Kick-off: follow-me telepresence robot with phone mount

Parents want to see and talk to a child who moves about the house, with hands free at both ends. We will build a small wheeled robot that follows one chosen child, carries the family's phone at a child's face height, and has a tray for toys, books or a basket. The child may wear something small on the belt.

We plan 100 a year. It is a middle-priced product: cost counts, but it must look finished in a living room. Processes and suppliers are open.

Targets:
- Payload 22.7 kg, centred on the tray.
- At least 0.9 m/s; eight hours of mixed use on a charge; 12 V system.
- Standing, no more than 520 mm wide and 650 mm long. Middle of the phone 950 to 1,250 mm above the floor.
- Folds by hand, without tools, to no more than 600 mm high and 750 mm long with the phone on.
- No more than 12 kg, so that one adult can lift it into a car.
- Reference phone 124.6 x 61.3 x 9 mm; other phones up to 75 mm wide.
- Fully loaded, it climbs a 1 in 12 ramp forwards and crosses a square 5 mm door strip. It stays put on that ramp if power fails.
- It must not run into people or furniture, or drive down a stair, forwards or backwards.
- Children will pull at the head: 40 N forwards or sideways there must not damage the structure.
- Dry rooms, but drinks will be spilled on the tray.
- A parent can take the battery out from above; a repairer can reach the drives without cutting or unbonding anything.

---

**What the targets ask of the floor and the mast**

I budget 9.4 kg for the robot with its phone, so it rolls at 32.1 kg. A 1 in 12 ramp then pulls back with 32.1 x 9.81 x 0.083 = 26 N. At the other end, 40 N at the head, whose centre is 895 mm up and 695 mm from the mast's foot, puts 28 N m into that foot. These two cases size most of the machine.

**Where the drive wheels go**

One option is drive wheels at the front corners and a single caster behind. Where most of the mass sits, halfway back, the support is then only half as wide, and a tall robot tips at half the push. I put the drive axle at mid-length, with a 294 mm track and two 50 mm casters in front. The motors lie end to end: each is 111 mm long and the gearhead faces are 226 mm apart, which leaves 4 mm. The tapering flank stops the track growing: at the tyre's rear edge the shell's inner face is about 160 mm from the centre, and the tyre's outer face is at 159.

The empty robot balances almost over this axle, so it also needs a tail. A rigid fifth wheel would lift the drive wheels at the foot of a ramp, where the floor rises 197 / 12 = 16 mm towards the tail. The tail caster therefore rides on a sprung steel arm with about 20 mm of travel. Its preload is only 12 mm x 1.57 N/mm = 19 N, to leave weight on the drive wheels. An oil damper slows it.

**Torque at the wheels**

On the ramp each wheel needs 26 N x 62.5 mm / 2 = 0.8 N m, plus about 0.3 for rolling: 1.1 N m. A 30 W motor through 30:1 gives 1.2 N m at 163 rpm, which on 125 mm wheels is 1.07 m/s.

With the load centred 105 mm ahead of the axle, each drive wheel carries about 106 N once the edge has lifted the tail clear. A 5 mm edge has a lever of 24.5 mm, so it asks 2.6 N m. Rolling drag, and the weight that the drives' own reaction shifts back from the casters, bring that to about 3.2. The current limit allows 3.6, and the gearhead stands 6 for a moment. A spring-applied brake of 0.08 N m holds 2.4 N m at the wheel.

The gearhead should not carry the robot. A jaw coupling leads to an 8 mm axle in two 608 bearings. The wheel is dished, so the tyre's centre is 5.5 mm from the inner bearing's centre. With half the loaded weight, 157 N, that bearing sees 157 x 17.5 / 12 = 229 N, which is little for a 608.

**Deck and chassis**

The tray's 223 N rests on a 3 mm ABS shell and hatch. A laser-cut frame on four posts, and eight bosses under the shell, lead it into a 2.66 mm aluminium plate. In steel that plate would weigh about 2.2 kg instead of 0.75, too much of a 12 kg limit. Sawn angles stiffen it at the mast, the casters and the drives.

At 100 a year an injection mould for so large a shell would not pay. I vacuum form it over one tool, which asks for drafts of 3 to 12° and rounded corners. Openings are routed afterwards. Small housings are sintered nylon, which needs no tool.

**A mast that folds three times**

One hinge at the foot would lay the head over 200 mm beyond the nose. With two hinges, the upper part folds back past the tail, and head and phone take the length to about 880 mm. Three hinges, folding 90° forward, 150° back and 120° forward, bring everything to about 530 mm high and 650 long.

**Hinges that neither drop nor rattle**

Friction alone would hold the weight but not a child: the foot sees up to 28 N m. Teeth alone would let the mast fall when released. Each hinge has both. At the foot, disc springs press two phenolic washers with 1,780 N: 2 x 0.3 x 1,780 N x 15.5 mm = 16.5 N m, against about 9 of weight. A twelve-tooth button takes the rest. At 28 N m on an 11 mm radius its teeth share 2,550 N, or 212 N each. Pressing a cap by 3.5 mm frees it. The middle and neck hinges share rings, button, pivot and washers, with their own caps and softer spring packs.

**Links: cast below, sintered above**

The cable and its plugs are laid in, so every link is two halves, bonded and screwed into a closed section. The lower two links carry the longest levers. Sintered nylon is some forty times less stiff than aluminium, so I use investment castings in A356 with 2 mm walls, heat treated to T6. The neck link has only 260 mm to the head's centre and stays nylon, with 3 mm walls.

Castings scatter in length, so one locating key sits in a round socket and the other in a slot. The lower link's bush bores are finished with both halves together.

**Finding the child, seeing the stair**

A camera would have to tell this child from others, and needs light. A belt beacon sends a radio pulse and a 40 kHz burst. The delay gives distance, and the difference between two ears 283 mm apart gives direction. Six ultrasonic rangers watch for obstacles, four ahead and one out of each flank.

For stairs, two sensors look far ahead and cut the speed to 0.5 m/s; five look steeply down and stop it. With 20 ms to react and 2.2 m/s² of braking, stopping from 0.5 m/s takes 10 + 57 = 67 mm, and the front spots lie 74 mm ahead of the casters. Slowing from full speed takes 225 mm of the 295 available.

**Battery and leads**

A 12.8 V, 18 Ah LiFePO4 battery holds 230 Wh. Using 80% over eight hours allows 23 W on average. It sits low, under a hatch in the tray. A 3.2 mm cable, in two leads with plugs, climbs inside the mast. Around the middle hinge, folding draws 13.4 mm x 150° = 35 mm of it, which a coil beside the hinge gives and takes back. The main and driver boards lie under the hatch's gap, so both must be varnished, all but their sockets; the model doesn't include that yet.

Under plastic, with only the driver board to cool them, the motor bridges could reach their temperature limit. A soft pad and a 40 x 40 x 10 mm aluminium block, glued to the chassis plate, lead their heat into that plate. Its 0.75 kg takes up about 675 J/K, so 10 W would warm it by about 1 K a minute. At 90 °C a temperature switch beside the bridges stops the drive, and the brakes close.

**Building and opening it**

The chassis is built first, with tail, drives, casters and boards. The foot hinge is stacked on the bench and bolted on, the shell is lowered over the lower link, then upper mast and head follow. For service, the battery lifts out through the hatch, and a drive drops down on its leads after its screws and the axle beam. To reach its plugs, shell and mast come off together after twelve screws from below, once their own leads are unplugged.

**Check against the brief**

- Speed: met, 1.07 m/s against 0.9. The system is 12 V.
- Standing size: met, about 462 mm over the switches and 580 mm long, within 520 by 650. The phone's middle is at 1,085 mm, between 950 and 1,250.
- Folded size: met, about 530 by 650 mm of 600 by 750; three caps free the mast by hand.
- Mass: 9.4 kg budgeted, to be weighed.
- Phone: met; the clamp takes 55 to 85 mm.
- Payload and ramp: not yet shown. 1.1 of 1.2 N m is a thin margin, and the 0.3 for rolling in it is a guess: measure that drag, or lower the gear. The deck's strength under 223 N is to be tested. Holding without power: met, 0.8 of 2.4 N m.
- Door strip: to be tested. With the load centred it takes about 3.2 of 3.6 N m. With the load right over the axle it would ask up to 3.9 (157 N x 24.5 mm), and the robot needs a run-up.
- Eight hours: to be tested, against the 23 W.
- Obstacles ahead: to be tested low down, missed higher up. All rangers sit 101 mm above the floor, so a table top can catch mast or head; another must watch there.
- Stairs: to be tested ahead, missed behind. Backing at a slant to the edge, a drive wheel has about 58 mm of the 67 it needs to stop; the robot must back more slowly or get sensors behind those wheels.
- Spills: to be tested, once the hatch's 0.7 mm gap has a gasket or gutter.
- Obstacles behind: missed. The rangers in the flanks look obliquely backwards, but none looks straight back. The robot backs at 0.5 m/s at most. More rangers must watch its full width behind and stop it; the narrow tail may have to grow.
- 40 N at the head: missed. The empty robot tips first. With the base held, I estimate 125 MPa at the middle fork's root and about 190 at one corner, where T6 yields at about 185 to 200. A thicker wall and a larger radius must bring that corner well below yield, and a pull with the base held must then prove it.
- Service access: met; the battery needs a hex key for four screws.
- Cost: not costed; parts and work must be priced for 100 a year.
- Looks: to be judged on a painted sample.

Not acceptable: about 15 N sideways at the head tips the empty robot (92 N x 147 mm / 895 mm), onto a child. To stand a 40 N pull, sideways or forwards, it needs a wider and longer stance, a lower head on a longer gooseneck, and ballast within 12 kg; as that uses up the ramp's thin torque margin, also a lower gear, at some cost in speed.

Weak spots I accept: the head sways, by an estimated 0.5 mm per newton. Two others stay open: backing empty onto a ramp leaves the drive wheels little grip, so the tail's spring needs another rate; backing loaded into an edge of 10 mm or more may bend the tail arm, which must be stronger. The middle link's halves must be paired by hinge distance.

The model that follows has none of these changes yet, and all of them hold up its release. So does the bridges' temperature, until it is measured. Next:

1. Settle stance, mast and gearing; pull the empty robot by its head.
2. Recalculate and load the middle fork.
3. Back the robot towards legs and chairs.
4. Measure the bridges on a loaded climb.

design.py (build123d, millimetres) builds the pieces and their assembly, and ends with product, the parts list, where each made piece names the folder of its shop programs. Its other words: bodies: what moves as one, the first standing still; joins: how the copies of a body hold; joints: a tree, each at 0 in the pose drawn; holds_by: the pair that keeps a setting, or hand, or load; stops: copies that meet at the end of a range; loops: pins that close a linkage; followers: pushed along until they touch; rolls: how it runs on the floor; springs: their two ends; cables: drawn only; order: each copy with the way it comes from, and how far; show: about six seconds of the product at work; along: threaded on before the wire is fixed; carries: the load of its use; yearly: how many are made in a year; spec: the ratings, loads, sizes and flows of such a product; turn: leaves its place by turning; drives: what moves each axis; tools: tool points with their payload. Part 1 of 4:

FILE: design.py
"""Follow-me telepresence robot: a two-wheel base with a load tray, a folding mast, a listening head and a phone holder."""

from functools import cache
from math import asin, cos, degrees, radians, sin, tan

from build123d import *


# The robot faces -y; its left side is +x.

# Base shell
SKIRT_Z, TRAY_Z, SHELL_WALL = 56, 143, 3
HALF_WIDTH, CORNER_Y, SIDE_TOE, WALL_DRAFT = 228.5, -210, 2.5, 3
NOSE_Y, NOSE_R = -270, 530
CHIN_Y, CHIN_ANGLE = -220, 17
FLANK_Y, FLANK_ANGLE, FLANK_DRAFT = -5, 36, 5
TAIL_Y, TAIL_DRAFT = 287, 12
CORNER_R, SHOULDER_R, TAIL_R, DECK_EDGE_R = 14, 50, 16, 8
DECK = [(-290, 130, 0), (-125, 163, 500), (15, 154, 250), (142, 190, 230), (220, 272, 25), (310, 268, 0)]  # y, z, blend
TRAY_SIDE, TRAY_BACK = (170, -20), (73, 107)
TRAY_DRAFT, TRAY_CORNER_R, TRAY_FLOOR_R, TRAY_RIM_R = 10, 12, 5, 6
FORK_HALF, SLOT_HALF, SLOT_Y, SLOT_R = 19, 19.7, (123, 256), 8.5  # the corners take the router's cutter
HATCH_HALF, HATCH_FRONT, HATCH_SPRING, HATCH_CROWN, HATCH_R, HATCH_GAP = 97, -178, -38, 19, 14, 0.7
TAB_SIZE, TAB_Y, TAB_T, FINGER_NOTCH = (36, 22), 15, 2, (24, 23)  # the basket stop covers the notch
STOP_HALF, STOP_Y, STOP_T, STOP_END_H, STOP_MID_H = 127, -225, 1.9, 21, 46
STOP_CLIP, STOP_BACK = -190, (87, -150)
REST_SIZE, REST_Y, REST_T = (72, 43), 80, 2
RANGER_PITCH, RANGER_Z, CAN_PITCH, CAN_D, CAN_H, CAN_HOLE = 100, 101, 26, 16, 12, 16.5  # HC-SR04 pattern
RANGER_BOARD, RANGER_SCREWS = (20, 45), [(8, 20.5), (-8, -20.5)]
HOLDER_SIZE, HOLDER_H, HOLDER_GLUE = (26, 48), 10, 0.2
SIDE_RANGER_Y = 112
SWITCH_AT, SWITCH_HOLE = (-47, 134), 6.2
JACK_AT, JACK_HOLE = (165, 125), 8.2

# Chassis
PLATE_Z, PLATE_T = 90, 2.66
PLATE_TOP, CEILING_Z = PLATE_Z + PLATE_T, TRAY_Z - SHELL_WALL
PLATE_EDGE = [(108, -241), (130, -217), (209, -216), (209, -118), (174, -100), (174, -50), (114, -50), (114, 128), (25, 248), (25, 259)]
BOSSES, BOSS_D, BOSS_HOLE, BOSS_SEAT = [(148, -192), (150, -115), (105, -26), (62, 90)], 15.7, 14, (15.875, 0.6)
POSTS, POST_D, POST_SPIGOT, POST_DRILL, POST_TAP = [(80, -160), (62, -2)], 12, (8, 2.4), 15, 12
POST_H = CEILING_Z - PLATE_T - PLATE_TOP
FRAME_HALF, FRAME_Y = 118, (-194, 46)
FRAME_WINDOWS = [(86, -156, -13, 20), (60, -173, -140, 6), (48, -30, 3, 6), (21, -10, 30, 6)]  # battery, two rows of plugs, hatch tab
BATTERY, BATTERY_Y, BATTERY_Z = (151, 100, 75), -85, 63
TERMINAL_X, TERMINAL_Z = (44, 62), 58
CRADLE_T, CRADLE_W, CRADLE_HALF, CRADLE_EAR, CRADLE_SCREW, CRADLE_PITCH = 1.52, 90, 50.5, 70.5, 63.5, 32
STRAP_W, CUSHION_FREE, CUSHION_T = 25, 6, 4  # the strap squeezes the foam by a third
CASTER_AT, CASTER_D, CASTER_W, CASTER_TRAIL, CASTER_H = (88, -228), 50, 24, 20, 68
SPACER_D, CASTER_STEM = 22, 40
BEAM_L, BEAM_GAUGE, BEAM_SKEW, BEAM_STEM, BEAM_HOLES = 190, 20, 7, 83, (0, 65)
# Five floor sensors look steeply down at spots that enclose all wheels: 74 ahead of the front casters, 92 outside each drive wheel, 133 behind the tail.
# Level floor reads 106, the brow of a 5 degree ramp 118 (behind, 150), a step of 25 reads 145: over 135 (behind, 165), or with no return, the robot halts.
# Two drop sensors look 370 ahead of the casters and only set the speed: unless both see level floor, and the tilt sensor agrees, it keeps to 0.5 m/s.
DROPS, DROP_AIM = [(180, -160, 0), (-180, -160, 0)], (82, 30)  # x, y, heading; angle from straight down, and distance of the sensor down the bracket's leg
FLOORS, FLOOR_AIM = [(183, -208, 0), (-183, -208, 0), (165, -78, 90), (-165, -78, -90), (0, 252, 180)], (50, 16)
DROP_PITCH, DROP_SOCKET, DROP_BEND, DROP_EDGE = 37, (10, 6, 5), 8, 6
DROP_LEAD, REAR_LEAD, SMALL_GROMMET = 30, (66, 174), 10
MOTOR_LEAD, MAST_LEAD, LARGE_GROMMET = (86, 76), (76, 148), 22
CLIP_FOOT, CLIP_LOOP, CLIP_T = (20, 12), (12, 10), 1.2
LOW_LANE, HIGH_LANE = 101, 132  # heights at which the leads run, in the plate's clips and in the shell's
PLATE_CLIPS = [(87, -60, 0), (87, 20, 0), (135, -167, 90), (122, -118, 0)]  # x, y, heading
FRAME_CLIPS, SHELL_CLIPS = [(86, -5, 0), (101, -110, 0)], [(50, -204, 0), (140, -62, 90), (86, 56, 0)]
CLEAR = {3: 3.4, 4: 4.5, 5: 5.5, 6: 6.6, 8: 8.5}
CLINCH = {3: (4.2, 6.3, 1.5), 4: (5.4, 7.9, 2), 5: (6.4, 8.7, 2), 6: (8.7, 11, 4)}  # hole, body, height
INSERT_D, INSERT_L, STANDOFF_D, STANDOFF_H = 5, 8, 4.2, 14

# Tail: the anti-tip caster rides on a sprung arm, so that the drive wheels keep the floor on ramps and sills.
# The spring is stiff and lightly preloaded: on a level floor it leaves the weight on the drive wheels, and it takes the drives' rated torque within its travel.
# The foot of a 5 degree ramp lifts it 17 of its 21. An oil damper takes knocks and eases it back.
TAIL_CASTER_Y, TAIL_D, TAIL_W, TAIL_TRAIL, TAIL_H, TAIL_STEM = 205, 40, 18, 12, 55, 16
ARM_PIVOT, ARM_SWING, ARM_T, ARM_HALF, ARM_Y = (105, 74), 10.5, 3.42, 15, (85, 223)
ARM_GAP, ARM_EAR, ARM_BORE, ARM_TOP = 38, 20, 5.2, TAIL_H + ARM_T
BLOCK_EDGE = [(84, PLATE_Z), (84, ARM_TOP), (94, ARM_TOP), (96, 65), (113, 65), (124, 73), (124, PLATE_Z)]  # y, z
BLOCK_SCREWS = [(12, 90), (12, 118)]
TAIL_SPRING_D, TAIL_WIRE, TAIL_COILS, TAIL_FITTED, TAIL_FREE = 21, 2, 13, 84, 96
DAMPER_Y, DAMPER_D, DAMPER_L, DAMPER_BALL, STUD_H, STUD_L = 165, 12, 42, 6, 9, 10
CUP_D, CUP_WALL, CUP_FLANGE, CUP_ROOF, TOWER_D = 28, 2.5, (46, 30), ARM_TOP + TAIL_FITTED, 22
CUP_SCREWS = [(18.5, y) for y in (TAIL_CASTER_Y, DAMPER_Y)]
BUMP_Z = ARM_PIVOT[1] + (TAIL_CASTER_Y + CUP_FLANGE[1] / 2 - ARM_PIVOT[0]) * tan(radians(ARM_SWING)) - (ARM_PIVOT[1] - ARM_TOP) / cos(radians(ARM_SWING))

# Drive: lengths run outward from the gearhead's face
WHEEL_D, WHEEL_W, TRACK, AXLE_Y, GEAR_X = 125, 24, 294, 20, 113
GEAR_D, GEAR_L, MOTOR_D, MOTOR_L, BRAKE_L, ENCODER_L = 42, 36, 36, 50, 14, 11
GEAR_PCD, PILOT_D, PILOT_H, SHAFT_D, SHAFT_L = 35, 25, 1.2, 8, 13  # 42 mm gearhead face
PILOT_FIT, SHAFT_FIT = PILOT_D - 0.03, SHAFT_D - 0.02
BRACKET_T, BRACKET_W, BRACKET_R, BRACKET_FLANGE = 2.66, 78, 24, 34
BRACKET_SCREWS = [(y, z) for y in (-30, 30) for z in (-13, -28)]
AXLE_BEAM_L, AXLE_BEAM_GAUGE = 2 * GEAR_X - 12, 10
COUPLING_D, COUPLING_HUB, SPIDER_L, JAW_ANGLE = 20, 11, 8, 50
BEARING_D, BEARING_W, BEARING_Z, BEARING_GAP = 22, 7, 36, 5  # 608
JOURNAL_D, SEAT_D = 8.004, 22.01  # k5 and H7 for the 608: the turning ring is tight, the standing one slides
CLIP_Z, CLIP_D, CLIP_GROOVE = BEARING_Z + 2 * BEARING_W + BEARING_GAP, 23, 1.1  # DIN 472 22 x 1
FLANGE_D, FLANGE_T, BARREL_D, BARREL_BORE, BARREL_END = 44, 5, 27, 19, CLIP_Z + 3
AXLE_Z, SHOULDER_D, COUPLING_ROOM = SHAFT_L + SPIDER_L, 11.5, (22, BEARING_Z - 2)
SHOULDER_Z = AXLE_Z + COUPLING_HUB  # the coupling's hub stops on the axle's shoulder, 2 short of the housing
HUB_Z, HUB_END, HUB_D, WHEEL_PCD, WEB_T = CLIP_Z + BEARING_GAP, 74, 20, 32, 6
SEAT_END, AXLE_END, RELIEF = HUB_END - 0.5, HUB_END + 10.5, (4.6, 1.6)  # the relief is that of an M6 thread
KEY, KEY_SUNK, KEYWAY_TO, GEAR_KEY, AXLE_KEYS = (2, 10), 1.2, 5, SHAFT_L - COUPLING_HUB / 2, (AXLE_Z + COUPLING_HUB / 2, HUB_Z + 6.5)  # DIN 6885 A 2 x 2 x 10
RIM_D, RIM_T = 105, 3

# Mast: three arcs. Each link is drawn lying down, x to the rear, y along it, z along its hinges.
# Its halves are keyed, bonded and screwed into a closed section: thin aluminium castings in the lower and middle link, sintered nylon in the neck.
# The castings' inside corners are rounded to 0.8 in the wax die, and drawn sharp
FOOT_AT, FOOT_LEAN = (190, 212), 31
LOWER, MIDDLE, NECK = (700, 23), (420, 33), (362, 32)  # radius, angle
LINK, NECK_LINK, LINK_R, LINK_WALL, NECK_WALL = (40, 30), (44, 32), 10, 2, 3  # deep, wide
FOOT_FOLD, MIDDLE_FOLD, NECK_FOLD = 90, -150, 120
FOOT_THIN, SLEEVE_AT, NECK_SLEEVE_AT, SLEEVE_D = 58, 74, 50, 8
LOWER_SCREWS, MIDDLE_SCREWS, NECK_SCREWS, SCREW_HEADS = (133, 230), (146, 84), (160, 70), (1, 1, -1)  # the cable is gripped beside the first; side of the heads
LOWER_KEYS, MIDDLE_KEYS, NECK_KEYS, KEY_D, KEY_H = [(250, 4), (40, -8)], [(68, 8), (182, 0)], [(36, -15), (172, -15)], 5, 3
KEY_SLIDE = 3  # a link's first key sits in a round socket, its second in a slot that points at the first and is so much longer than wide
LOWER_ROOM, MIDDLE_ROOM, NECK_ROOM, LOWER_WIDE = (21, 260), (22, 222), (33, 186), (FOOT_THIN + 3, 210)
RIB_T, PILLAR_D, SCREW_SEAT, SCREW_HOLE, SCREW_WELL = 4, 11.5, 7, 3.8, 7.2
LINK_THREAD, LINK_PITCH, LINK_DRILL, LINK_TAP = 3, 0.5, 9, 7  # M3, drilled and tapped in the cast right halves
BUSH_BORE, SLEEVE_BORE = (11.5, 15.1), (5.5, SLEEVE_D + 0.2)  # in the lower link's left half: as cast, and as finished in line with the right half
LOWER_FLUTE, MIDDLE_FLUTE, FLUTE_W, FLUTE_DEEP = (140, 236), (40, 150), 17, 1.2
KNUCKLE_R, KNUCKLE_TOP_R, DISC_R, DISC_HALF, NECK_TONGUE_R, NECK_STOP = 20, 14, 31, 21, 26, -56
ROOT_FACE, ROOT_END = 6, 46  # the right cheek of the middle link's lower fork takes the side loads: its root is solid up to the cable's plug
SCOOP_D, SCOOP_DEEP, SCOOP_LONG = 26, 9, 105
VENT_AT, VENT_FORWARD, VENT_D = 100, 14.5, 4.5
# The mast cable runs round each hinge, and folding draws 21, 35 and 28 of it. A heat-set coil beside each hinge holds 120 or more, and draws it back.
MAST_CABLE, CABLE_WAY, CABLE_R, CABLE_LANE = 3.2, 4.4, 14, 9.6  # two cores of 0.14 mm2 and four of 0.05
FOOT_COIL, MIDDLE_COIL, NECK_COIL, COIL_PITCH, COIL_LEAD = (90, 3), (136, 4.5), (110, 4), 5, 14  # start, turns
MAST_PLUG, FOOT_PLUG_Y, MIDDLE_PLUG_AT, CABLE_RISE = (10, 25, 11), 111, 42, FOOT_AT[0] + CABLE_R - 1
CHEEK_EDGE = [(124, 160), (228, 160), (228, 238), (206, 238), (164, 204), (124, 183)]  # y, z
CHEEK_BOLTS = [(140, 172), (172, 176), (217, 176)]
CHEEK_POCKETS = [[(127, 163), (196, 163), (196, 188), (179, 190), (163, 200), (127, 181)], [(210, 163), (225, 163), (225, 226), (210, 200)]]
UPRIGHT_EDGE = [(124, 104), (124, 182), (155, 200), (207, 248), (228, 248), (228, 140), (214, 104)]
RAIL, RAIL_L, RAIL_AT, RAIL_GAUGE, RAIL_HOLES = (31.75, 19.05, 3.175), 218, (54, 101), 17, (-99, 0, 37, 99)  # angle 1 1/4 x 3/4 x 1/8 in
RAIL_BOLTS = [(RAIL_AT[0] - RAIL_GAUGE, RAIL_AT[1] + y) for y in RAIL_HOLES]
RAIL_TOP, UPRIGHT_FOOT, UPRIGHT_BOLTS = PLATE_TOP + RAIL[2], 48, RAIL_BOLTS[2:]

# Hinge, the same in all three places. The pivot's nut runs up to a shoulder, and so squeezes a pack of disc springs by 1.5 to 2.5. Through a floating plate
# they clamp tongue and right cheek, all metal but the neck's tongue, on two friction washers: 16.5 N m at the foot, 11 in the middle and 7 at the neck (friction 0.3),
# where the weight gives 8.9, 4.9 and 2.3 at most. So the mast stays where it is let go and has no play. The teeth of its lock take what is more than that.
TONGUE, WASHER_T, WASHER_D, FORK_PLAY = 9, 0.5, 38, 0.3
CHEEK = TONGUE + WASHER_T
THROAT = (-CHEEK, CHEEK + FORK_PLAY)
TEETH, TOOTH_R, LOBE_R, RING_T, TOOTH_PLAY, TOOTH_LEAD = 12, 11, 14.7, 3, 0.07, 0.3  # a lobe to each tooth, so a ring fits any way round
BUSH_D, BOND_GAP, LOCK_W, BUTTON_WELL = 15, 0.2, 7, 25.6
PUSH_D, PUSH_T, LEG_D, LEG_R = 18.8, 2.2, 3, 6.7  # the cap's three legs pass through the pivot's head to the push ring
LEG_SEAT_D, LEG_SEAT_DEEP = 3.5, 1.4  # each leg stands on the floor of a socket in that ring, bonded with filled epoxy
PIVOT_D, COLLAR, COLLAR_FLATS, PIVOT_END = 8, (24, 2.5), 21, 24.5
PRESSURE_D, PRESSURE_T, PRESSURE_EAR, EAR_TURNS = 35, 3.04, (8, 22), (180, 0, 180)  # an ear keys the plate to the left cheek
DISC_SPRING, FOOT_PACK, MIDDLE_PACK, NECK_PACK = (23, 8.2, 6), (3, 1.8), (5, 1), (5, 0.9)  # outside, bore, height as fitted; layers, and their thickness
LOCK_TRAVEL, COLLAR_SEAT, JOURNAL_END = CHEEK + RING_T - TONGUE, CHEEK + RING_T + PUSH_T, CHEEK + PRESSURE_T + DISC_SPRING[2]
CAP_SEAT, WELL_FLOOR = COLLAR_SEAT + COLLAR[1] + LOCK_TRAVEL, LOCK_W - TONGUE
PIVOT_WASHER = (18, 6.4, 1.6)
SPRING_D, SPRING_WIRE, SPRING_COILS, SPRING_FREE, SPRING_WELL = 10.4, 0.8, 3, 14.5, (11, 3, 4)
SPRING_FITTED = LOCK_TRAVEL + SPRING_WELL[1] + SPRING_WELL[2]
MIDDLE_CAP_D, NECK_CAP_D, CAP_T, SPOKES = 23.5, 50, 2.2, 5
RELEASE_D, RELEASE_L, RELEASE_FLANGE, RELEASE_HOLE = 12, 39, 18, 20

# Head, drawn about its centre
HEAD_A, HEAD_R, HEAD_END, HEAD_WALL, NECK_DEPTH = 122, 75, 114, 2.5, 62
HAT_A, HAT_R, HAT_HALF, HAT_FRONT, HAT_BACK, HAT_EDGE_R = 130, 86, 109, 35, 25, 3
EAR_L, EAR_R, EAR_FLAT, EAR_WALL, EAR_SENSOR, EAR_RING_D, EAR_BLEND = 57, 26.5, 15, 2.2, 27.5, 29, 2
EAR_NECK, EAR_SLEEVE = (18, 22), (20, 9)
EYE_X, EYE_Z, SMALL_EYE, LARGE_EYE, LENS_T, EYE_RIM = 37.5, 6, 38, 62, 1.5, (1.2, 0.7)
EYE_FLOOR, EYE_CONE, DOME_D, DOME_FLANGE = 42, 56, 26, (30, 2)
EYE_BOARD_Y, EYE_SCREWS, RECEIVER_Y = -34, [(0, 21), (0, -21)], 22
HEAD_SCREWS, LUG = (62, 42), (12, 3)
SEAT_T, HEAD_BRACKET_T, HEAD_BRACKET_W, NECK_BOLTS, GOOSE_RISE = 3, 1.9, 32, (16, 26), 10
NECK_PORT, PORT_LINING = (9, 16, 3), 1.3  # the mast cable's way in, and the nylon collar that keeps it off the bracket's edge
SPEAKER_X, SPEAKER_Y, SPEAKER_D, SOUND_HOLE, SOUND_PITCH = -72, 40, 36, 3.2, 4.6

# Phone and holder
PHONE, PHONE_R, SCREEN, PHONE_AT, PHONE_TURN = (61.3, 124.6, 9), 10, (55, 96), (-10, 64, 1085), -11
CLAMP_DROP, JAW, BALL_D, BALL_BACK, BALL_DIP, BALL_YAW, FERRULE_L, HOSE_D = 31, (13, 42), 17, 30, 39, 2, 50, 9
HOSE_BOW = [(14, 188, 917), (42, 193, 932), (51, 185, 956), (36, 174, 977), (17, 156, 999)]

# Boards: size, mounting holes and sockets
BOARD_T, BOARD_Z, BOARD_HOLE = 1.6, PLATE_Z + STANDOFF_H, 3.2
PLUG_H, TALL_PLUGS = 8, {"shell": 10, "left motor": 16, "right motor": 16, "battery": 20}  # where the wires end in JST PH; XH, Mega-Fit and XT30
# whatever comes from the shell plugs in under the hatch: in the main board's rear row and the driver board's front row
MAIN_BOARD, MAIN_HOLES, MAIN_Y = (136, 70), (126, 60), -196
MAIN_SOCKETS = {"driver": (-60, 0), "rear floor": (60, 0), "left encoder": (48, 16), "right encoder": (-48, 16), "left drop": (48, -16), "right drop": (-48, -16),
                "left front floor": (60, -18), "right front floor": (-60, -18), "left side floor": (60, 18), "right side floor": (-60, 18),
                **{name: (x, 30) for name, x in (("right ranger", -48), ("ranger 1", -35), ("ranger 2", -22), ("ranger 3", 4), ("ranger 4", 17), ("left ranger", 30), ("mast", 47))}}
# the 5 V sensors have JST ZH plugs, which don't mate with the JST PH of the 3.3 V rangers and encoders
SMALL_PLUG_H, SMALL_PLUGS = 6, [name for name in MAIN_SOCKETS if name.endswith(("drop", "floor"))]
ANTENNA_AT, ANTENNA_D, ANTENNA_H, ANTENNA_HOLE = (-28, -29), 5.5, 24, 2
DRIVER_BOARD, DRIVER_HOLES, DRIVER_Y = (100, 104), (90, 72), 42
DRIVER_SOCKETS = {"battery": (26, -46), "shell": (-16, -46), "main": (-17, -39), "left motor": (31, 22), "right motor": (-11, 22), "left brake": (45, 22), "right brake": (-45, 22)}
XT30_PITCH, XT30_HOLE, MOTOR_PITCH, MOTOR_PEGS, PEG_HOLE = 5, 1.8, 5.7, (3.2, 12.3), 3  # XT30, and Mega-Fit with its two pegs
HEAT_BLOCK, HEAT_Y = (40, 40, 10), 30  # under the motor bridges, between the rails and clear of the sockets' pins
RECEIVER_BOARD, RECEIVER_HOLES = (94, 54), (84, 44)
RECEIVER_SOCKETS = {"mast": (0, -21), "left ear": (39, 0), "right ear": (-39, 0), "left eye": (20, 21), "right eye": (-20, 21), "speaker": (-26, -21)}
EYE_BOARD, EYE_SOCKET = (22, 52), (0, 11)

# Beacon: worn on the belt of whom the robot follows; out of use it hangs by its clip on the left flank. z runs out from its back.
BEACON_AT, BEACON_CASE, BEACON_R, BEACON_WALL = (218, 98), (46, 72, 20), 6, 2
BEACON_BOARD, BEACON_BOARD_Z, BEACON_SCREWS = (40, 66), 8, [(15, 28), (-15, -28)]
EMITTER_AT, EMITTER_PITCH, EMITTER_HOLE, SLIDER_AT, SLIDER_W, SLIDER_Z = (-4, 20), 7.6, 1, (4, -30.5), 10, (9, 15)
BELT_CLIP, BELT_GAP, BELT_ROOT, BELT_BARB = (20, 40, 2), 3.4, 22, 1.4
DOCK, DOCK_BAR, DOCK_PITCH = (40, 24, 8.5), 3, 31


# ---------------------------------------------------------------- places

def both_sides(points):
    return [(side * x, y) for x, y in points for side in (1, -1)]


def symmetric(half):
    return half + [(-x, y) for x, y in reversed(half)]


def length(link):
    return link[0] * radians(link[1])


def along(link, run):
    """The frame on a link's centre line, so far from its lower hinge."""
    return Pos(-link[0], 0) * Rot(Z=degrees(run / link[0])) * Pos(link[0], 0)


def top_of(link):
    return along(link, length(link))


def wall_plane(point, heading, lean):
    """A wall through a point, facing that way in plan and leaning in by its draft."""
    a, d = radians(heading), radians(lean)
    return Plane(point, x_dir=(-sin(a), cos(a), 0), z_dir=(cos(a) * cos(d), sin(a) * cos(d), sin(d)))


def side_wall(side):
    return wall_plane((side * HALF_WIDTH, CORNER_Y, SKIRT_Z), 90 - side * (90 - SIDE_TOE), WALL_DRAFT)


def flank(side):
    return wall_plane((side * HALF_WIDTH, FLANK_Y, SKIRT_Z), 90 - side * (90 - FLANK_ANGLE), FLANK_DRAFT)


def on_wall(wall, y, z):
    x = (wall.origin - Vector(0, y, z)).dot(wall.z_dir) / wall.z_dir.X
    return Plane((x, y, z), x_dir=wall.x_dir, z_dir=wall.z_dir).location


def on_nose(x, z):
    r = NOSE_R - (z - SKIRT_Z) * tan(radians(WALL_DRAFT))
    a = asin(x / r)
    return wall_plane((x, NOSE_Y + NOSE_R - r * cos(a), z), degrees(a) - 90, WALL_DRAFT).location


def sensor_seat(tilt, down):
    """Where a sensor lies on the leg of its bracket."""
    return Pos(Y=DROP_BEND) * Rot(X=-tilt) * Pos(0, down, -CRADLE_T)


OVER, FORWARD, REARWARD, SIDEWAYS, OPPOSITE_KEY = Rot(X=180), Rot(X=90), Rot(Z=180) * Rot(X=90), Plane.YZ.location, Rot(Y=-90)
RANGERS = [on_nose((k - 1.5) * RANGER_PITCH, RANGER_Z) for k in range(4)] + [on_wall(flank(side), SIDE_RANGER_Y, RANGER_Z) for side in (1, -1)]
HOLDERS = [at * Pos(Z=-SHELL_WALL - HOLDER_GLUE - HOLDER_H) for at in RANGERS]
SWITCHES = [on_wall(side_wall(side), *SWITCH_AT) for side in (1, -1)]
JACK = on_wall(flank(1), *JACK_AT)
DRIVES = [Pos(0, AXLE_Y, WHEEL_D / 2) * Rot(Z=turn) * Pos(X=GEAR_X) * SIDEWAYS for turn in (0, 180)]
BRACKET_H = PLATE_Z - WHEEL_D / 2
DRIVE_BOLTS = both_sides([(GEAR_X + z, AXLE_Y + y) for y, z in BRACKET_SCREWS])
AXLE_BEAM_Y = max(y for x, y in DRIVE_BOLTS)
CASTER_SPOTS = both_sides([CASTER_AT])
CASTERS, TAIL, ARM_HINGE = [Pos(*at) for at in CASTER_SPOTS], Pos(Y=TAIL_CASTER_Y), SIDEWAYS * Pos(*ARM_PIVOT)
BEAMS = [at * Rot(Z=-side * BEAM_SKEW) * Pos(Y=BEAM_STEM) for side, at in zip((1, -1), CASTERS)]
BEAM_BOLTS = [tuple((at * Pos(Y=y)).position)[:2] for at in BEAMS for y in BEAM_HOLES]
SENSOR_PLACES = [Pos(x, y, PLATE_Z) * Rot(Z=heading) for x, y, heading in DROPS + FLOORS]
SENSORS = [at * sensor_seat(*(DROP_AIM if n < len(DROPS) else FLOOR_AIM)) for n, at in enumerate(SENSOR_PLACES)]
SMALL_GROMMETS = [tuple((at * Pos(Y=DROP_LEAD)).position)[:2] for at in SENSOR_PLACES[:-1]] + [REAR_LEAD]
LARGE_GROMMETS = both_sides([MOTOR_LEAD]) + [MAST_LEAD]
DAMPER_STUDS = [Pos(0, DAMPER_Y, ARM_TOP), Pos(0, DAMPER_Y, CUP_ROOF) * OVER]
BEACON = on_wall(flank(1), *BEACON_AT) * Pos(Z=DOCK[2] + (BELT_GAP - DOCK_BAR) / 2)
BEACON_DOCK = on_wall(flank(1), *BEACON_AT) * Pos(Y=BELT_ROOT - DOCK[1] / 2)
DOCK_SCREWS = [BEACON_DOCK * Pos(X=side * DOCK_PITCH / 2) for side in (1, -1)]
CLIPS = [Pos(side * x, y, z) * Rot(Z=heading) * facing for spots, z, facing in ((PLATE_CLIPS, PLATE_TOP, Pos()), (FRAME_CLIPS, CEILING_Z - PLATE_T, OVER), (SHELL_CLIPS, CEILING_Z, OVER))
         for x, y, heading in spots for side in (1, -1)]
CRADLE_BOLTS = [(x, side * CRADLE_SCREW) for x in (-CRADLE_PITCH, CRADLE_PITCH) for side in (1, -1)]
STRAP_BOLTS = [(0, side * CRADLE_SCREW) for side in (1, -1)]
FOOT_FLAT = Pos(*FOOT_AT) * Rot(Z=-FOOT_LEAN)
FOOT_HINGE = SIDEWAYS * FOOT_FLAT
MIDDLE_HINGE = FOOT_HINGE * top_of(LOWER)
NECK_HINGE = MIDDLE_HINGE * top_of(MIDDLE)
HINGES = [FOOT_HINGE, MIDDLE_HINGE, NECK_HINGE]
MAST_PLUGS = [Pos(MAST_LEAD[0], FOOT_PLUG_Y, PLATE_Z - MAST_PLUG[0] / 2) * Rot(Y=90),
              MIDDLE_HINGE * along(MIDDLE, MIDDLE_PLUG_AT) * Pos(X=LINK_WALL + (MAST_PLUG[0] - LINK[0]) / 2)]
NECK_LEAN = LOWER[1] + MIDDLE[1] + NECK[1] - FOOT_LEAN
HEAD = Pos((NECK_HINGE * top_of(NECK) * Pos(Y=NECK_DEPTH)).position)
NECK_SEAT = Rot(X=NECK_LEAN) * Pos(Z=-NECK_DEPTH)  # z points into the head
GOOSE_SEAT = Rot(X=90 + GOOSE_RISE) * Pos(Z=-NECK_DEPTH)
EARS = [Rot(Y=turn) * Pos(X=HEAD_END) for turn in (0, 180)]
EAR_FACE = Pos(EAR_SENSOR, -EAR_FLAT) * FORWARD
EYES = [(Pos(side * EYE_X, 0, EYE_Z) * FORWARD, d) for side, d in ((1, LARGE_EYE), (-1, SMALL_EYE))]
EYE_BOARDS = [at * Pos(Z=-EYE_BOARD_Y - BOARD_T) for at, d in EYES]
RECEIVER = Pos(Y=RECEIVER_Y) * FORWARD
SPEAKER = Pos(SPEAKER_X, SPEAKER_Y) * REARWARD
PHONE_PLACE = Pos(*PHONE_AT) * Rot(Z=PHONE_TURN) * FORWARD
CLAMP = PHONE_PLACE * Pos(0, -CLAMP_DROP, -PHONE[2] / 2)
BALL = Pos(Z=-BALL_BACK) * Rot(Y=-BALL_YAW) * Rot(X=180 - BALL_DIP)  # z points down the gooseneck
CUT, KEEP = Mode.SUBTRACT, Mode.INTERSECT


# ---------------------------------------------------------------- features and sketches

def rod(d, z0, z1, mode=Mode.ADD):
    """A round boss or hole between two heights, at each current location."""
    with Locations((0, 0, (z0 + z1) / 2)):
        Cylinder(d / 2, abs(z1 - z0), mode=mode)


def pad(sketch, z0, z1, mode=Mode.ADD, at=Pos()):
    """A sketch extruded between two heights."""
    extrude(at * Pos(Z=z0) * sketch, amount=z1 - z0, dir=Plane(at).z_dir, mode=mode)


def rims(part, *circles):
    """The round edges about z with these (diameter, height)."""
    return [e for e in part.edges().filter_by(GeomType.CIRCLE) for d, z in circles
            if abs(2 * e.radius - d) < 0.001 and (e.arc_center - Vector(0, 0, z)).length < 0.001]


def panel(w, h, r=0, at=(0, 0)):
    with BuildSketch() as sketch:
        with Locations(at):
            RectangleRounded(w, h, r) if r else Rectangle(w, h)
    return sketch.sketch


def window(half, y0, y1, r):
    return panel(2 * half, y1 - y0, r, (0, (y0 + y1) / 2))


def outline(points, r=0):
    with BuildSketch() as sketch:
        with BuildLine():
            Polyline(*points, close=True)
        make_face()
        if r:
            fillet(sketch.vertices(), r)
    return sketch.sketch


def oblong(d, stretch):
    with BuildSketch() as sketch:
        SlotCenterToCenter(stretch, d) if stretch else Circle(d / 2)
    return sketch.sketch


def hexagon(flats):
    with BuildSketch() as sketch:
        RegularPolygon(flats / 2, 6, major_radius=False)
    return sketch.sketch


def polar(r, angle):
    return Vector(r, 0).rotate(Axis.Z, angle)


def sector(r0, r1, a0, a1):
    with BuildSketch() as sketch:
        with BuildLine():
            for r in (r0, r1):
                CenterArc((0, 0), r, a0, a1 - a0)
            for a in (a0, a1):
                Line(polar(r0, a), polar(r1, a))
        make_face()
    return sketch.sketch


def folded(points, t):
    """The section of a bent sheet that lies to the left of a line; every inside radius is one thickness."""
    near = [Vector(p) for p in points]
    normals = [(b - a).normalized().rotate(Axis.Z, 90) for a, b in zip(near, near[1:])]
    far = [p + (m + n) * (t / (1 + m.dot(n))) for p, m, n in zip(near, normals[:1] + normals, normals + normals[-1:])]
    with BuildSketch() as sketch:
        add(outline(near + far[::-1]))
        for p, q, m, n in zip(near[1:], far[1:], normals, normals[1:]):
            for corner, r in zip((q, p) if m.cross(n).Z > 0 else (p, q), (t, 2 * t)):
                fillet(sketch.vertices().sort_by_distance(corner)[0], r)
    return sketch.sketch


# ---------------------------------------------------------------- base

def above_deck(inset):
    with BuildPart() as sky:
        with BuildSketch(Plane.YZ) as profile:
            add(outline([p[:2] for p in DECK] + [(DECK[-1][0], 330), (DECK[0][0], 330)]))
            for y, z, blend in DECK[1:-1]:
                fillet(profile.vertices().sort_by_distance((y, z))[0], blend)
            if inset:
                offset(amount=inset, kind=Kind.INTERSECTION)
        extrude(amount=HALF_WIDTH + 20, both=True)
    return sky.part


def tray_pocket(inset):
    floor = Plane.XY.offset(TRAY_Z - inset)
    with BuildPart() as pocket:
        with BuildSketch(floor):
            Polygon(*symmetric([(TRAY_SIDE[0], NOSE_Y - 60), TRAY_SIDE, TRAY_BACK]), align=None)
            if inset:
                offset(amount=inset * tan(radians(45 - TRAY_DRAFT / 2)), kind=Kind.INTERSECTION)
        extrude(amount=90)
        draft(pocket.faces().filter_by(Plane.XY, reverse=True), floor, -TRAY_DRAFT)
        fillet([e for e in pocket.edges() if e.bounding_box().size.Z > 50 and e.center().Y > NOSE_Y], TRAY_CORNER_R + inset)
        fillet([e for e in pocket.edges().group_by(Axis.Z)[0] if e.center().Y > NOSE_Y], TRAY_FLOOR_R + inset)
    return pocket.part


@cache
def base_form(inset, below=0):
    """The base as a solid, so far inside its skin and running on so far below the skirt."""
    sky, pocket, foot = above_deck(inset), tray_pocket(inset), SKIRT_Z - below
    taper, high = tan(radians(WALL_DRAFT)), 260
    with BuildPart() as form:
        r = NOSE_R - inset / cos(radians(WALL_DRAFT)) + below * taper
        with Locations((0, NOSE_Y + NOSE_R, foot + high / 2)):
            Cone(r, r - high * taper, high)
        for wall in (side_wall(1), side_wall(-1), flank(1), flank(-1), wall_plane((0, TAIL_Y, SKIRT_Z), 90, TAIL_DRAFT)):
            split(bisect_by=wall.offset(-inset), keep=Keep.BOTTOM)
        add(sky, mode=CUT)
        for y, radius in ((CORNER_Y, CORNER_R), (FLANK_Y, SHOULDER_R), (TAIL_Y, TAIL_R)):
            upright = [e for e in form.edges() if e.bounding_box().min.Z < foot + 1 and e.bounding_box().size.Z > 50]
            fillet([e for e in upright if abs(e.center().Y - y) < 60], radius - inset)
        deck = [e for f in form.faces() if f.normal_at().Z > 0.5 for e in f.edges()]
        fillet([e for e in deck if sum(e.is_same(other) for other in deck) == 1], DECK_EDGE_R - inset)
        add(pocket, mode=CUT)
        fillet([e for e in form.edges() if max(pocket.distance_to(e @ 0.5), sky.distance_to(e @ 0.5)) < 0.001], TRAY_RIM_R - inset)
    return form.part


def hatch_outline(gap=0):
    with BuildSketch() as sketch:
        with BuildLine():
            Polyline(*symmetric([(HATCH_HALF, HATCH_SPRING), (HATCH_HALF, HATCH_FRONT)]))
            ThreePointArc((-HATCH_HALF, HATCH_SPRING), (0, HATCH_CROWN), (HATCH_HALF, HATCH_SPRING))
        make_face()
        fillet(sketch.vertices(), HATCH_R)
        if gap:
            offset(amount=gap)
    return sketch.sketch


def shell_holes():
    """Place and diameter of each drilled hole; z points out of the wall."""
    release = Pos(on_wall(flank(-1), *FOOT_AT).position) * Rot(Y=-90)
    return ([(at * Pos(Y=side * CAN_PITCH / 2), CAN_HOLE) for at in RANGERS for side in (1, -1)]
            + [(at, SWITCH_HOLE) for at in SWITCHES] + [(JACK, JACK_HOLE), (release, RELEASE_HOLE)] + [(at, CLEAR[3]) for at in DOCK_SCREWS])


def make_base_shell():
    skin, room = base_form(0), base_form(SHELL_WALL, 1)
    with BuildPart() as shell:
        add(skin)
        add(room, mode=CUT)
        split(bisect_by=Plane(Pos(0, CHIN_Y, SKIRT_Z) * Rot(X=-CHIN_ANGLE)))
        pad(hatch_outline(HATCH_GAP), CEILING_Z - 1, TRAY_Z + 1, CUT)
        pad(window(SLOT_HALF, *SLOT_Y, SLOT_R), TRAY_Z, 300, CUT)
        with Locations(*both_sides(BOSSES)):
            rod(BOSS_SEAT[0], CEILING_Z - 1, CEILING_Z + BOSS_SEAT[1], CUT)
        for at, d in shell_holes():
            with Locations(at):
                rod(d, -14, 10, CUT)
    return shell.part


def make_shell_boss():
    high = CEILING_Z + BOSS_SEAT[1] - PLATE_TOP
    with BuildPart() as boss:
        rod(BOSS_D, 0, high)
        rod(INSERT_D, 0, BOSS_HOLE, CUT)
        chamfer(rims(boss, (BOSS_D, 0)), 0.5)
    return boss.part


def make_hatch():
    with BuildPart() as hatch:
        pad(hatch_outline(), 0, SHELL_WALL)
        pad(panel(FINGER_NOTCH[0], 2 * FINGER_NOTCH[1], 8, (0, HATCH_FRONT)), 0, SHELL_WALL, CUT)
        with Locations(*both_sides(POSTS[:1])):
            Hole(CLEAR[4] / 2)
    return hatch.part


def make_hatch_tab():
    with BuildPart() as tab:
        extrude(panel(*TAB_SIZE, 4), TAB_T)
    return tab.part


def make_basket_stop():
    section = folded([(STOP_Y, STOP_MID_H + 1), (STOP_Y, 0), (STOP_BACK[1], 0)], STOP_T)
    with BuildPart() as stop:
        extrude(Plane.YZ * section, STOP_HALF, both=True)
        with BuildSketch(Plane.XZ) as lip:
            with BuildLine():
                Polyline(*symmetric([(STOP_HALF, STOP_END_H), (STOP_HALF, 0)]))
                ThreePointArc((-STOP_HALF, STOP_END_H), (0, STOP_MID_H), (STOP_HALF, STOP_END_H))
            make_face()
            fillet(lip.vertices().group_by(Axis.Y)[-1], 3)
        extrude(amount=-NOSE_Y, both=True, mode=KEEP)
        pad(outline(symmetric([(STOP_HALF, NOSE_Y), (STOP_HALF, STOP_CLIP), STOP_BACK]), 3), 0, STOP_MID_H + 1, KEEP)
        with Locations(*both_sides(POSTS[:1])):
            Hole(CLEAR[4] / 2)
    return stop.part


def make_rest_pad():
    with BuildPart() as rest:
        extrude(panel(*REST_SIZE, 2), REST_T)
    return rest.part


def make_ranger_holder():
    with BuildPart() as holder:
        extrude(panel(*HOLDER_SIZE, 3), HOLDER_H)
        with GridLocations(0, CAN_PITCH, 1, 2):
            Hole(CAN_HOLE / 2)
        chamfer([e for e in holder.edges().filter_by(GeomType.CIRCLE).group_by(Axis.Z)[0] if e.radius > CAN_D / 2], 0.5)
        pad(panel(HOLDER_SIZE[0], 6), 0, 4.5, CUT)  # room for the crystal
        with Locations(*RANGER_SCREWS):
            rod(1.7, 0, 7, CUT)
    return holder.part


def make_chassis_plate():
    holes = [(both_sides(BOSSES + POSTS), CLEAR[4]), (DRIVE_BOLTS, CLINCH[5][0]), (CASTER_SPOTS, CLEAR[8]),
             (both_sides(RAIL_BOLTS[:2]) + BEAM_BOLTS, CLINCH[6][0]), (both_sides(UPRIGHT_BOLTS), CLEAR[6]),
             ([(x, BATTERY_Y + y) for x, y in CRADLE_BOLTS + STRAP_BOLTS], CLEAR[4]), (LARGE_GROMMETS, LARGE_GROMMET), (SMALL_GROMMETS, SMALL_GROMMET),
             (both_sides(BLOCK_SCREWS), 3.8), (both_sides(CUP_SCREWS), CLEAR[3]), ([(0, TAIL_CASTER_Y)], CUP_D + 0.3), ([(0, DAMPER_Y)], TOWER_D + 0.8)]
    with BuildPart() as plate:
        with BuildSketch():
            add(outline(symmetric(PLATE_EDGE), 6))
            add(panel(BATTERY[0] + 1, 2 * CRADLE_HALF, 1.5, (0, BATTERY_Y)), mode=CUT)
            add(panel(100, 50, 4, (0, PLATE_EDGE[0][1])), mode=CUT)  # no metal under the antennas
            for spots, d in holes:
                with Locations(*spots):
                    Circle(d / 2, mode=CUT)
            for y, pitch in ((MAIN_Y, MAIN_HOLES), (DRIVER_Y, DRIVER_HOLES)):
                with Locations((0, y)), GridLocations(*pitch, 2, 2):
                    Circle(STANDOFF_D / 2, mode=CUT)
            with Locations(*[Pos(Z=-PLATE_Z) * at for at in SENSOR_PLACES]), GridLocations(DROP_PITCH, 0, 2, 1):
                Circle(CLINCH[3][0] / 2, mode=CUT)
        extrude(amount=PLATE_T)
    return plate.part


def rail_holes():
    """Bolt holes and room for the driver board's standoffs, alike from both ends so that one rail serves both sides."""
    holes = [(RAIL_GAUGE, y, CLEAR[6]) for y in RAIL_HOLES]
    holes += [(RAIL_AT[0] - x, DRIVER_Y + y - RAIL_AT[1], CLEAR[5]) for x, y in corners(DRIVER_HOLES) if x > 0]
    return sorted({(side * run, across, d) for across, run, d in holes for side in (1, -1)})


def beam_holes():
    holes = [(BEAM_STEM, CLEAR[8])] + [(run, CLEAR[6]) for run in BEAM_HOLES]
    return sorted({(side * run, BEAM_GAUGE, d) for run, d in holes for side in (1, -1)})


def axle_beam_holes():
    return [(x, AXLE_BEAM_GAUGE, CLEAR[5]) for x, y in DRIVE_BOLTS if y == AXLE_BEAM_Y]


def drilled_angle(long, holes):
    w, h, t = RAIL
    with BuildPart() as rail:
        extrude(Plane.YZ * outline([(0, 0), (w, 0), (w, t), (t, t), (t, h), (0, h)]), long / 2, both=True)
        for x, y, d in holes:
            with Locations((x, y)):
                Hole(d / 2)
    return rail.part


def make_chassis_rail():
    return drilled_angle(RAIL_L, rail_holes())


def make_caster_beam():
    return drilled_angle(BEAM_L, beam_holes())


def make_axle_beam():
    return drilled_angle(AXLE_BEAM_L, axle_beam_holes())


def sensor_bracket(tilt, down):
    section = folded([Vector(DROP_BEND, 0) + polar(down + DROP_EDGE, -tilt), (DROP_BEND, 0), (-DROP_EDGE, 0)], CRADLE_T)
    with BuildPart() as bracket:
        extrude(Plane.YZ * section, DROP_PITCH / 2 + DROP_EDGE, both=True)
        fillet([e for e in bracket.edges().filter_by(GeomType.LINE) if abs(e.length - CRADLE_T) < 0.001], 3)
        for at, d in ((Pos(Z=-CRADLE_T), CLEAR[3]), (sensor_seat(tilt, down), CLINCH[3][0])):
            with Locations(at), GridLocations(DROP_PITCH, 0, 2, 1):
                rod(d, 0, CRADLE_T, CUT)
        pad(panel(DROP_SOCKET[0] + 2, DROP_SOCKET[1] + 1, 1), 0, CRADLE_T, CUT, sensor_seat(tilt, down))
    return bracket.part


def make_sensor_bracket():
    return sensor_bracket(*DROP_AIM)


def make_floor_bracket():
    return sensor_bracket(*FLOOR_AIM)


def make_tray_frame():
    with BuildPart() as frame:
        with BuildSketch():
            add(window(FRAME_HALF, *FRAME_Y, 30))
            for opening in FRAME_WINDOWS:
                add(window(*opening), mode=CUT)
            with Locations(*both_sides(POSTS)):
                Circle(POST_SPIGOT[0] / 2 + 0.5, mode=CUT)
            with Locations(*both_sides(BOSSES[2:3])):  # two bosses locate it in the shell
                Circle(BOSS_D / 2 + 0.15, mode=CUT)
        extrude(amount=PLATE_T)
    return frame.part

def make_tray_post():
    d, top = POST_SPIGOT[0], POST_H + POST_SPIGOT[1]
    with BuildPart() as post:
        rod(POST_D, 0, POST_H)
        rod(d, POST_H, top)
        chamfer(rims(post, (POST_D, 0), (d, top)), 0.5)
        for end, way in ((0, 1), (top, -1)):
            rod(3.3, end, end + way * POST_DRILL, CUT)
            rod(4, end, end + way * POST_TAP, CUT)
    return post.part


def spacer(d, bore, high):
    with BuildPart() as sleeve:
        rod(d, 0, high)
        chamfer(rims(sleeve, (d, 0), (d, high)), 0.3)
        Hole(bore / 2)
    return sleeve.part


def make_caster_spacer():
    return spacer(SPACER_D, CLEAR[8], PLATE_Z - RAIL[2] - CASTER_H)


def make_battery_cradle():
    section = folded(symmetric([(CRADLE_EAR, 0), (CRADLE_HALF, 0), (CRADLE_HALF, BATTERY_Z - CUSHION_T - PLATE_Z)]), CRADLE_T)
    with BuildPart() as cradle:
        extrude(Plane.YZ * section, CRADLE_W / 2, both=True)
        with Locations(*CRADLE_BOLTS, *STRAP_BOLTS):
            Hole(CLINCH[4][0] / 2)
    return cradle.part


def make_battery_strap():
    section = folded(symmetric([(-CRADLE_EAR, 0), (-CRADLE_HALF, 0), (-CRADLE_HALF, BATTERY_Z + BATTERY[2] - PLATE_TOP)]), CRADLE_T)
    with BuildPart() as strap:
        extrude(Plane.YZ * section, STRAP_W / 2, both=True)
        with Locations(*STRAP_BOLTS):
            Hole(CLEAR[4] / 2)
    return strap.part


def make_battery_cushion():
    with BuildPart() as cushion:
        extrude(panel(CRADLE_W - 6, BATTERY[1] - 10, 4), CUSHION_FREE)
    return cushion.part


# ---------------------------------------------------------------- tail

def tail_arm_blank():
    """The arm as bent; the pivot is drilled through both ears afterwards."""
    (y, z), outside = ARM_PIVOT, ARM_GAP / 2 + ARM_T
    section = folded(symmetric([(-outside, PLATE_Z), (-outside, TAIL_H)]), ARM_T)
    with BuildPart() as arm:
        pad(section, -y - ARM_EAR / 2, -y + ARM_EAR / 2, at=FORWARD)
        pad(panel(ARM_EAR, 4 * ARM_EAR, 8, (y, z - 1.5 * ARM_EAR)), -outside, outside, KEEP, SIDEWAYS)
        pad(window(ARM_HALF, *ARM_Y, 4), TAIL_H, ARM_TOP)
        with Locations(TAIL):
            rod(CLEAR[8], TAIL_H, ARM_TOP, CUT)
        with Locations((0, DAMPER_Y)):
            rod(CLEAR[4], TAIL_H, ARM_TOP, CUT)
    return arm.part


def make_tail_arm():
    blank = tail_arm_blank()
    with BuildPart() as arm:
        add(blank)
        with Locations(ARM_HINGE):
            Hole(ARM_BORE / 2)
    return arm.part


def make_tail_block():
    """Carries the arm's pivot; its toe stops the arm with the caster on a level floor."""
    half = ARM_GAP / 2 - 0.3
    with BuildPart() as block:
        pad(outline(BLOCK_EDGE, 1), -half, half, at=SIDEWAYS)
        with Locations(ARM_HINGE):
            Hole(SLEEVE_D / 2 + 0.15)
        with Locations(*both_sides(BLOCK_SCREWS)):
            rod(2.8, PLATE_Z - 15, PLATE_Z, CUT)
    return block.part


def make_tail_sleeve():
    return spacer(SLEEVE_D, 5.2, ARM_GAP)


def make_spring_cup():
    """Two towers that reach up through the plate: one guides the tail's spring, the damper hangs in the other. The flange is the arm's upper stop."""
    towers = ((TAIL_CASTER_Y, CUP_D), (DAMPER_Y, TOWER_D))
    with BuildPart() as cup:
        pad(window(CUP_FLANGE[0] / 2, DAMPER_Y - CUP_FLANGE[1] / 2, TAIL_CASTER_Y + CUP_FLANGE[1] / 2, 10), BUMP_Z, PLATE_Z)
        for y, d in towers:
            with Locations((0, y)):
                rod(d, PLATE_Z, CUP_ROOF + CUP_WALL)
                rod(d - 2 * CUP_WALL, BUMP_Z, CUP_ROOF, CUT)
        rounds = ShapeList(e for e in cup.edges() if e.is_closed).group_by(Axis.Z)
        chamfer(rounds[0] + rounds[-1], 1)
        with Locations((0, DAMPER_Y)):
            rod(CLEAR[4], CUP_ROOF, CUP_ROOF + CUP_WALL, CUT)
        with Locations(*both_sides(CUP_SCREWS)):
            rod(2.3, BUMP_Z, PLATE_Z, CUT)
    return cup.part


def make_tail_spring():
    return ring(TAIL_SPRING_D, TAIL_SPRING_D - 2 * TAIL_WIRE, TAIL_FITTED)


# ---------------------------------------------------------------- drive

def drive_bracket(bore):
    section = folded([(-BRACKET_R, BRACKET_T), (BRACKET_H, BRACKET_T), (BRACKET_H, -BRACKET_FLANGE)][::-1], BRACKET_T)
    with BuildPart() as bracket:
        extrude(Plane.YZ * section, BRACKET_W / 2, both=True)
        pad(outline(symmetric([(BRACKET_R - 4, -BRACKET_R), (BRACKET_W / 2, 10), (BRACKET_W / 2, 2 * BRACKET_H)]), 6), -BRACKET_FLANGE, BRACKET_T, KEEP)
        Hole(bore / 2)
        with PolarLocations(GEAR_PCD / 2, 4, 45):
            Hole(CLEAR[4] / 2)
        with Locations(*[Pos(x, BRACKET_H, z) * FORWARD for x, z in BRACKET_SCREWS]):
            Hole(CLEAR[5] / 2)
    return bracket.part


def make_drive_bracket():
    """Gearhead and bearing housing centre in one reamed bore."""
    return drive_bracket(PILOT_D)


def make_bearing_housing():
    nose = BRACKET_T - PILOT_H
    with BuildPart() as housing:
        rod(PILOT_FIT, nose, BRACKET_T)
        rod(FLANGE_D, BRACKET_T, BRACKET_T + FLANGE_T)
        rod(BARREL_D, BRACKET_T, BARREL_END)
        Hole(BARREL_BORE / 2)
        rod(COUPLING_ROOM[0], nose, COUPLING_ROOM[1], CUT)
        rod(SEAT_D, BEARING_Z, BARREL_END, CUT)
        rod(CLIP_D, CLIP_Z, CLIP_Z + CLIP_GROOVE, CUT)
        chamfer(rims(housing, (PILOT_FIT, nose), (BARREL_D, BARREL_END), (SEAT_D, BARREL_END)), 0.4)
        with PolarLocations(GEAR_PCD / 2, 4, 45):
            Hole(CLEAR[4] / 2)
        with Locations(Pos(Z=AXLE_Z + COUPLING_HUB / 2) * OPPOSITE_KEY):
            rod(5, 0, BARREL_D, CUT)  # way in for the coupling's set screw
    return housing.part


def make_bearing_spacer():
    return spacer(BEARING_D - 0.1, BARREL_BORE, BEARING_GAP)


def make_axle_spacer():
    return spacer(SHOULDER_D, SHAFT_D + 0.1, BEARING_GAP)


def key_seat(z):
    """The middle of a key's underside, on a shaft along z."""
    return Pos(SHAFT_D / 2 - KEY_SUNK, 0, z) * SIDEWAYS


def key_outline():
    with BuildSketch() as sketch:
        SlotOverall(KEY[1], KEY[0], rotation=90)
    return sketch.sketch


def make_axle():
    """The nut on its end clamps hub, spacers and both inner rings against the shoulder."""
    with BuildPart() as axle:
        rod(SHAFT_FIT, AXLE_Z, SEAT_END)
        rod(SHOULDER_D, SHOULDER_Z, BEARING_Z)
        rod(JOURNAL_D, BEARING_Z, CLIP_Z)
        rod(RELIEF[0], SEAT_END, SEAT_END + RELIEF[1])
        rod(6, SEAT_END + RELIEF[1], AXLE_END)
        chamfer(rims(axle, (SHAFT_FIT, AXLE_Z), (SHAFT_FIT, SEAT_END)), 0.4)
        chamfer(rims(axle, (6, AXLE_END)), 0.7)
        for z in AXLE_KEYS:
            pad(key_outline(), 0, KEY[0], CUT, key_seat(z))
    return axle.part


def keyed_bore(z0, z1):
    rod(SHAFT_D, z0, z1, CUT)
    pad(panel(KEYWAY_TO, KEY[0], at=(KEYWAY_TO / 2, 0)), z0, z1, CUT)


def make_wheel_hub():
    with BuildPart() as hub:
        rod(FLANGE_D, HUB_Z, HUB_Z + FLANGE_T)
        rod(HUB_D - 0.1, HUB_Z, HUB_END)
        chamfer(rims(hub, (HUB_D - 0.1, HUB_END)), 0.5)
        keyed_bore(HUB_Z, HUB_END)
        with PolarLocations(WHEEL_PCD / 2, 4, 45):
            rod(4, HUB_Z, HUB_END, CUT)
    return hub.part


def make_wheel():
    """Dished, so that the tyre runs over the inner bearing; closed, so that it takes no finger."""
    inner, outer, web, r = (TRACK - WHEEL_W) / 2 - GEAR_X, (TRACK + WHEEL_W) / 2 - GEAR_X, HUB_Z + FLANGE_T, RIM_D / 2
    bore, seat = HUB_D / 2 + 0.1, FLANGE_D / 2 + 1
    with BuildPart() as wheel:
        with BuildSketch(Plane.XZ):
            Polygon((bore, web), (seat, web), (r - RIM_T, outer - RIM_T), (r - RIM_T, inner), (r, inner), (r, outer), (seat, web + WEB_T), (bore, web + WEB_T), align=None)
        revolve()
        chamfer(rims(wheel, (2 * bore, web), (RIM_D, inner)), 0.5)
        with PolarLocations(WHEEL_PCD / 2, 4, 45):
            Hole(CLEAR[4] / 2)
    return wheel.part


# ---------------------------------------------------------------- hinge lock

def lobes(count, pitch_r, play=0):
    """Round teeth whose flanks stand radially on the pitch circle, so that torque doesn't cam them out."""
    step = 180 / count
    centre_r, r = pitch_r / cos(radians(step / 2)), pitch_r * tan(radians(step / 2))
    with BuildSketch() as sketch:
        with BuildLine():
            for k in range(2 * count):
                way, centre = (-1) ** k, polar(centre_r, k * step)
                size = r + way * play
                start, end = (centre + (polar(centre_r, (k + n) * step) - centre).normalized() * size for n in (-1, 1))
                ThreePointArc(start, polar(centre_r + way * size, k * step), end)
        make_face()
    return sketch.sketch


def collar_outline(play=0):
    with BuildSketch() as sketch:
        Circle(COLLAR[0] / 2 + play)
        Rectangle(COLLAR_FLATS + 2 * play, 2 * COLLAR[0], mode=KEEP)
    return sketch.sketch


def make_lock_ring():
    with BuildPart() as ring:
        pad(lobes(TEETH, LOBE_R), 0, RING_T)
        pad(lobes(TEETH, TOOTH_R), 0, RING_T, CUT)
        chamfer(ring.faces().sort_by(Axis.Z)[-1].inner_wires()[0].edges(), TOOTH_LEAD)
    return ring.part


def make_lock_button():
    with BuildPart() as button:
        pad(lobes(TEETH, TOOTH_R, -TOOTH_PLAY), 0, LOCK_W)
        chamfer(button.edges().filter_by(GeomType.CIRCLE), TOOTH_LEAD)
        Hole(PIVOT_D / 2)
        rod(SPRING_WELL[0], LOCK_W - SPRING_WELL[1], LOCK_W, CUT)
    return button.part


def make_pivot():
    journal, head = PIVOT_D - 0.05, (-COLLAR_SEAT - COLLAR[1], -COLLAR_SEAT)
    with BuildPart() as pivot:
        pad(collar_outline(), *head)
        with PolarLocations(LEG_R, 3, 90):
            rod(LEG_D + 0.4, *head, CUT)
        rod(journal, -COLLAR_SEAT, JOURNAL_END)
        rod(RELIEF[0], JOURNAL_END, JOURNAL_END + RELIEF[1])
        rod(6, JOURNAL_END + RELIEF[1], PIVOT_END)
        chamfer(rims(pivot, (journal, JOURNAL_END)), 0.3)
        chamfer(rims(pivot, (6, PIVOT_END)), 0.7)
    return pivot.part


def make_pivot_bush():
    with BuildPart() as bush:
        rod(BUSH_D, WELL_FLOOR, TONGUE)
        chamfer(rims(bush, (BUSH_D, WELL_FLOOR)), 0.4)
        Hole(PIVOT_D / 2)
        rod(SPRING_WELL[0], WELL_FLOOR, SPRING_WELL[2], CUT)
    return bush.part


def ring(outside, bore, high):
    with BuildPart() as washer:
        rod(outside, 0, high)
        Hole(bore / 2)
    return washer.part


def make_hinge_washer():
    return ring(WASHER_D, BUTTON_WELL, WASHER_T)


def pressure_outline(play=0):
    wide, reach = PRESSURE_EAR
    with BuildSketch() as sketch:
        Circle(PRESSURE_D / 2 + play)
        add(window(wide / 2 + play, 0, reach + play, 1))
    return sketch.sketch


def make_pressure_plate():
    with BuildPart() as plate:
        extrude(pressure_outline(), PRESSURE_T)
        Hole(PIVOT_D / 2 + 0.1)
    return plate.part


def make_push_ring():
    with BuildPart() as pusher:
        rod(PUSH_D, 0, PUSH_T)
        Hole(PIVOT_D / 2 + 0.15)
        with PolarLocations(LEG_R, 3, 90):
            rod(LEG_SEAT_D, 0, LEG_SEAT_DEEP, CUT)
    return pusher.part


def make_lock_spring():
    return ring(SPRING_D, SPRING_D - 2 * SPRING_WIRE, SPRING_FITTED)


def push_cap(d):
    long = CAP_SEAT - COLLAR_SEAT + LEG_SEAT_DEEP
    with BuildPart() as cap:
        rod(d, 0, CAP_T)
        fillet(rims(cap, (d, CAP_T)), 1.5)
        with PolarLocations(LEG_R, 3, -90):
            rod(LEG_D, -long, 0)
    return cap.part


def make_foot_release():
    with BuildPart() as release:
        add(push_cap(RELEASE_FLANGE))
        rod(RELEASE_D, 0, RELEASE_L)
        fillet(rims(release, (RELEASE_D, RELEASE_L)), 1.5)
    return release.part


def make_middle_cap():
    return push_cap(MIDDLE_CAP_D)


def make_neck_cap():
    with BuildPart() as cap:
        add(push_cap(NECK_CAP_D))
        for k in range(SPOKES):
            pad(sector(7, NECK_CAP_D / 2 - 4, 98, 82 + 360 / SPOKES), CAP_T - 1, CAP_T, CUT, Rot(Z=k * 360 / SPOKES))
    return cap.part


# ---------------------------------------------------------------- mast

def bar(link, section, r, start=0, end=None):
    """A rounded section swung along a link's arc."""
    run = (length(link) if end is None else end) - start
    with BuildPart() as swung:
        with BuildSketch(Plane(along(link, start) * FORWARD)):
            RectangleRounded(*section, r)
        revolve(axis=Axis((-link[0], 0, 0), (0, 0, 1)), revolution_arc=degrees(run / link[0]))
    return swung.part


def band(link, deep, start, end, lane=0):
    """A stretch of a link's arc, seen from the side."""
    r = link[0]
    return Pos(-r, 0) * sector(r + lane - deep / 2, r + lane + deep / 2, degrees(start / r), degrees(end / r))


def flute_outline(link, runs, wide):
    start, end = (degrees(run / link[0]) for run in runs)
    with BuildLine() as middle:
        CenterArc((-link[0], 0), link[0], start, end - start)
    with BuildSketch() as sketch:
        SlotArc(middle.edge(), wide)
    return sketch.sketch


def flutes(link, runs):
    """The long bevelled recess in each side of a link."""
    bevel, floor = 2, LINK[1] / 2 - FLUTE_DEEP
    with BuildPart() as recesses:
        pad(flute_outline(link, runs, FLUTE_W + 2 * (bevel - FLUTE_DEEP)), floor, floor + 2 * bevel)
        chamfer(recesses.edges().group_by(Axis.Z)[0], bevel)
        mirror(about=Plane.XY)
    return recesses.part
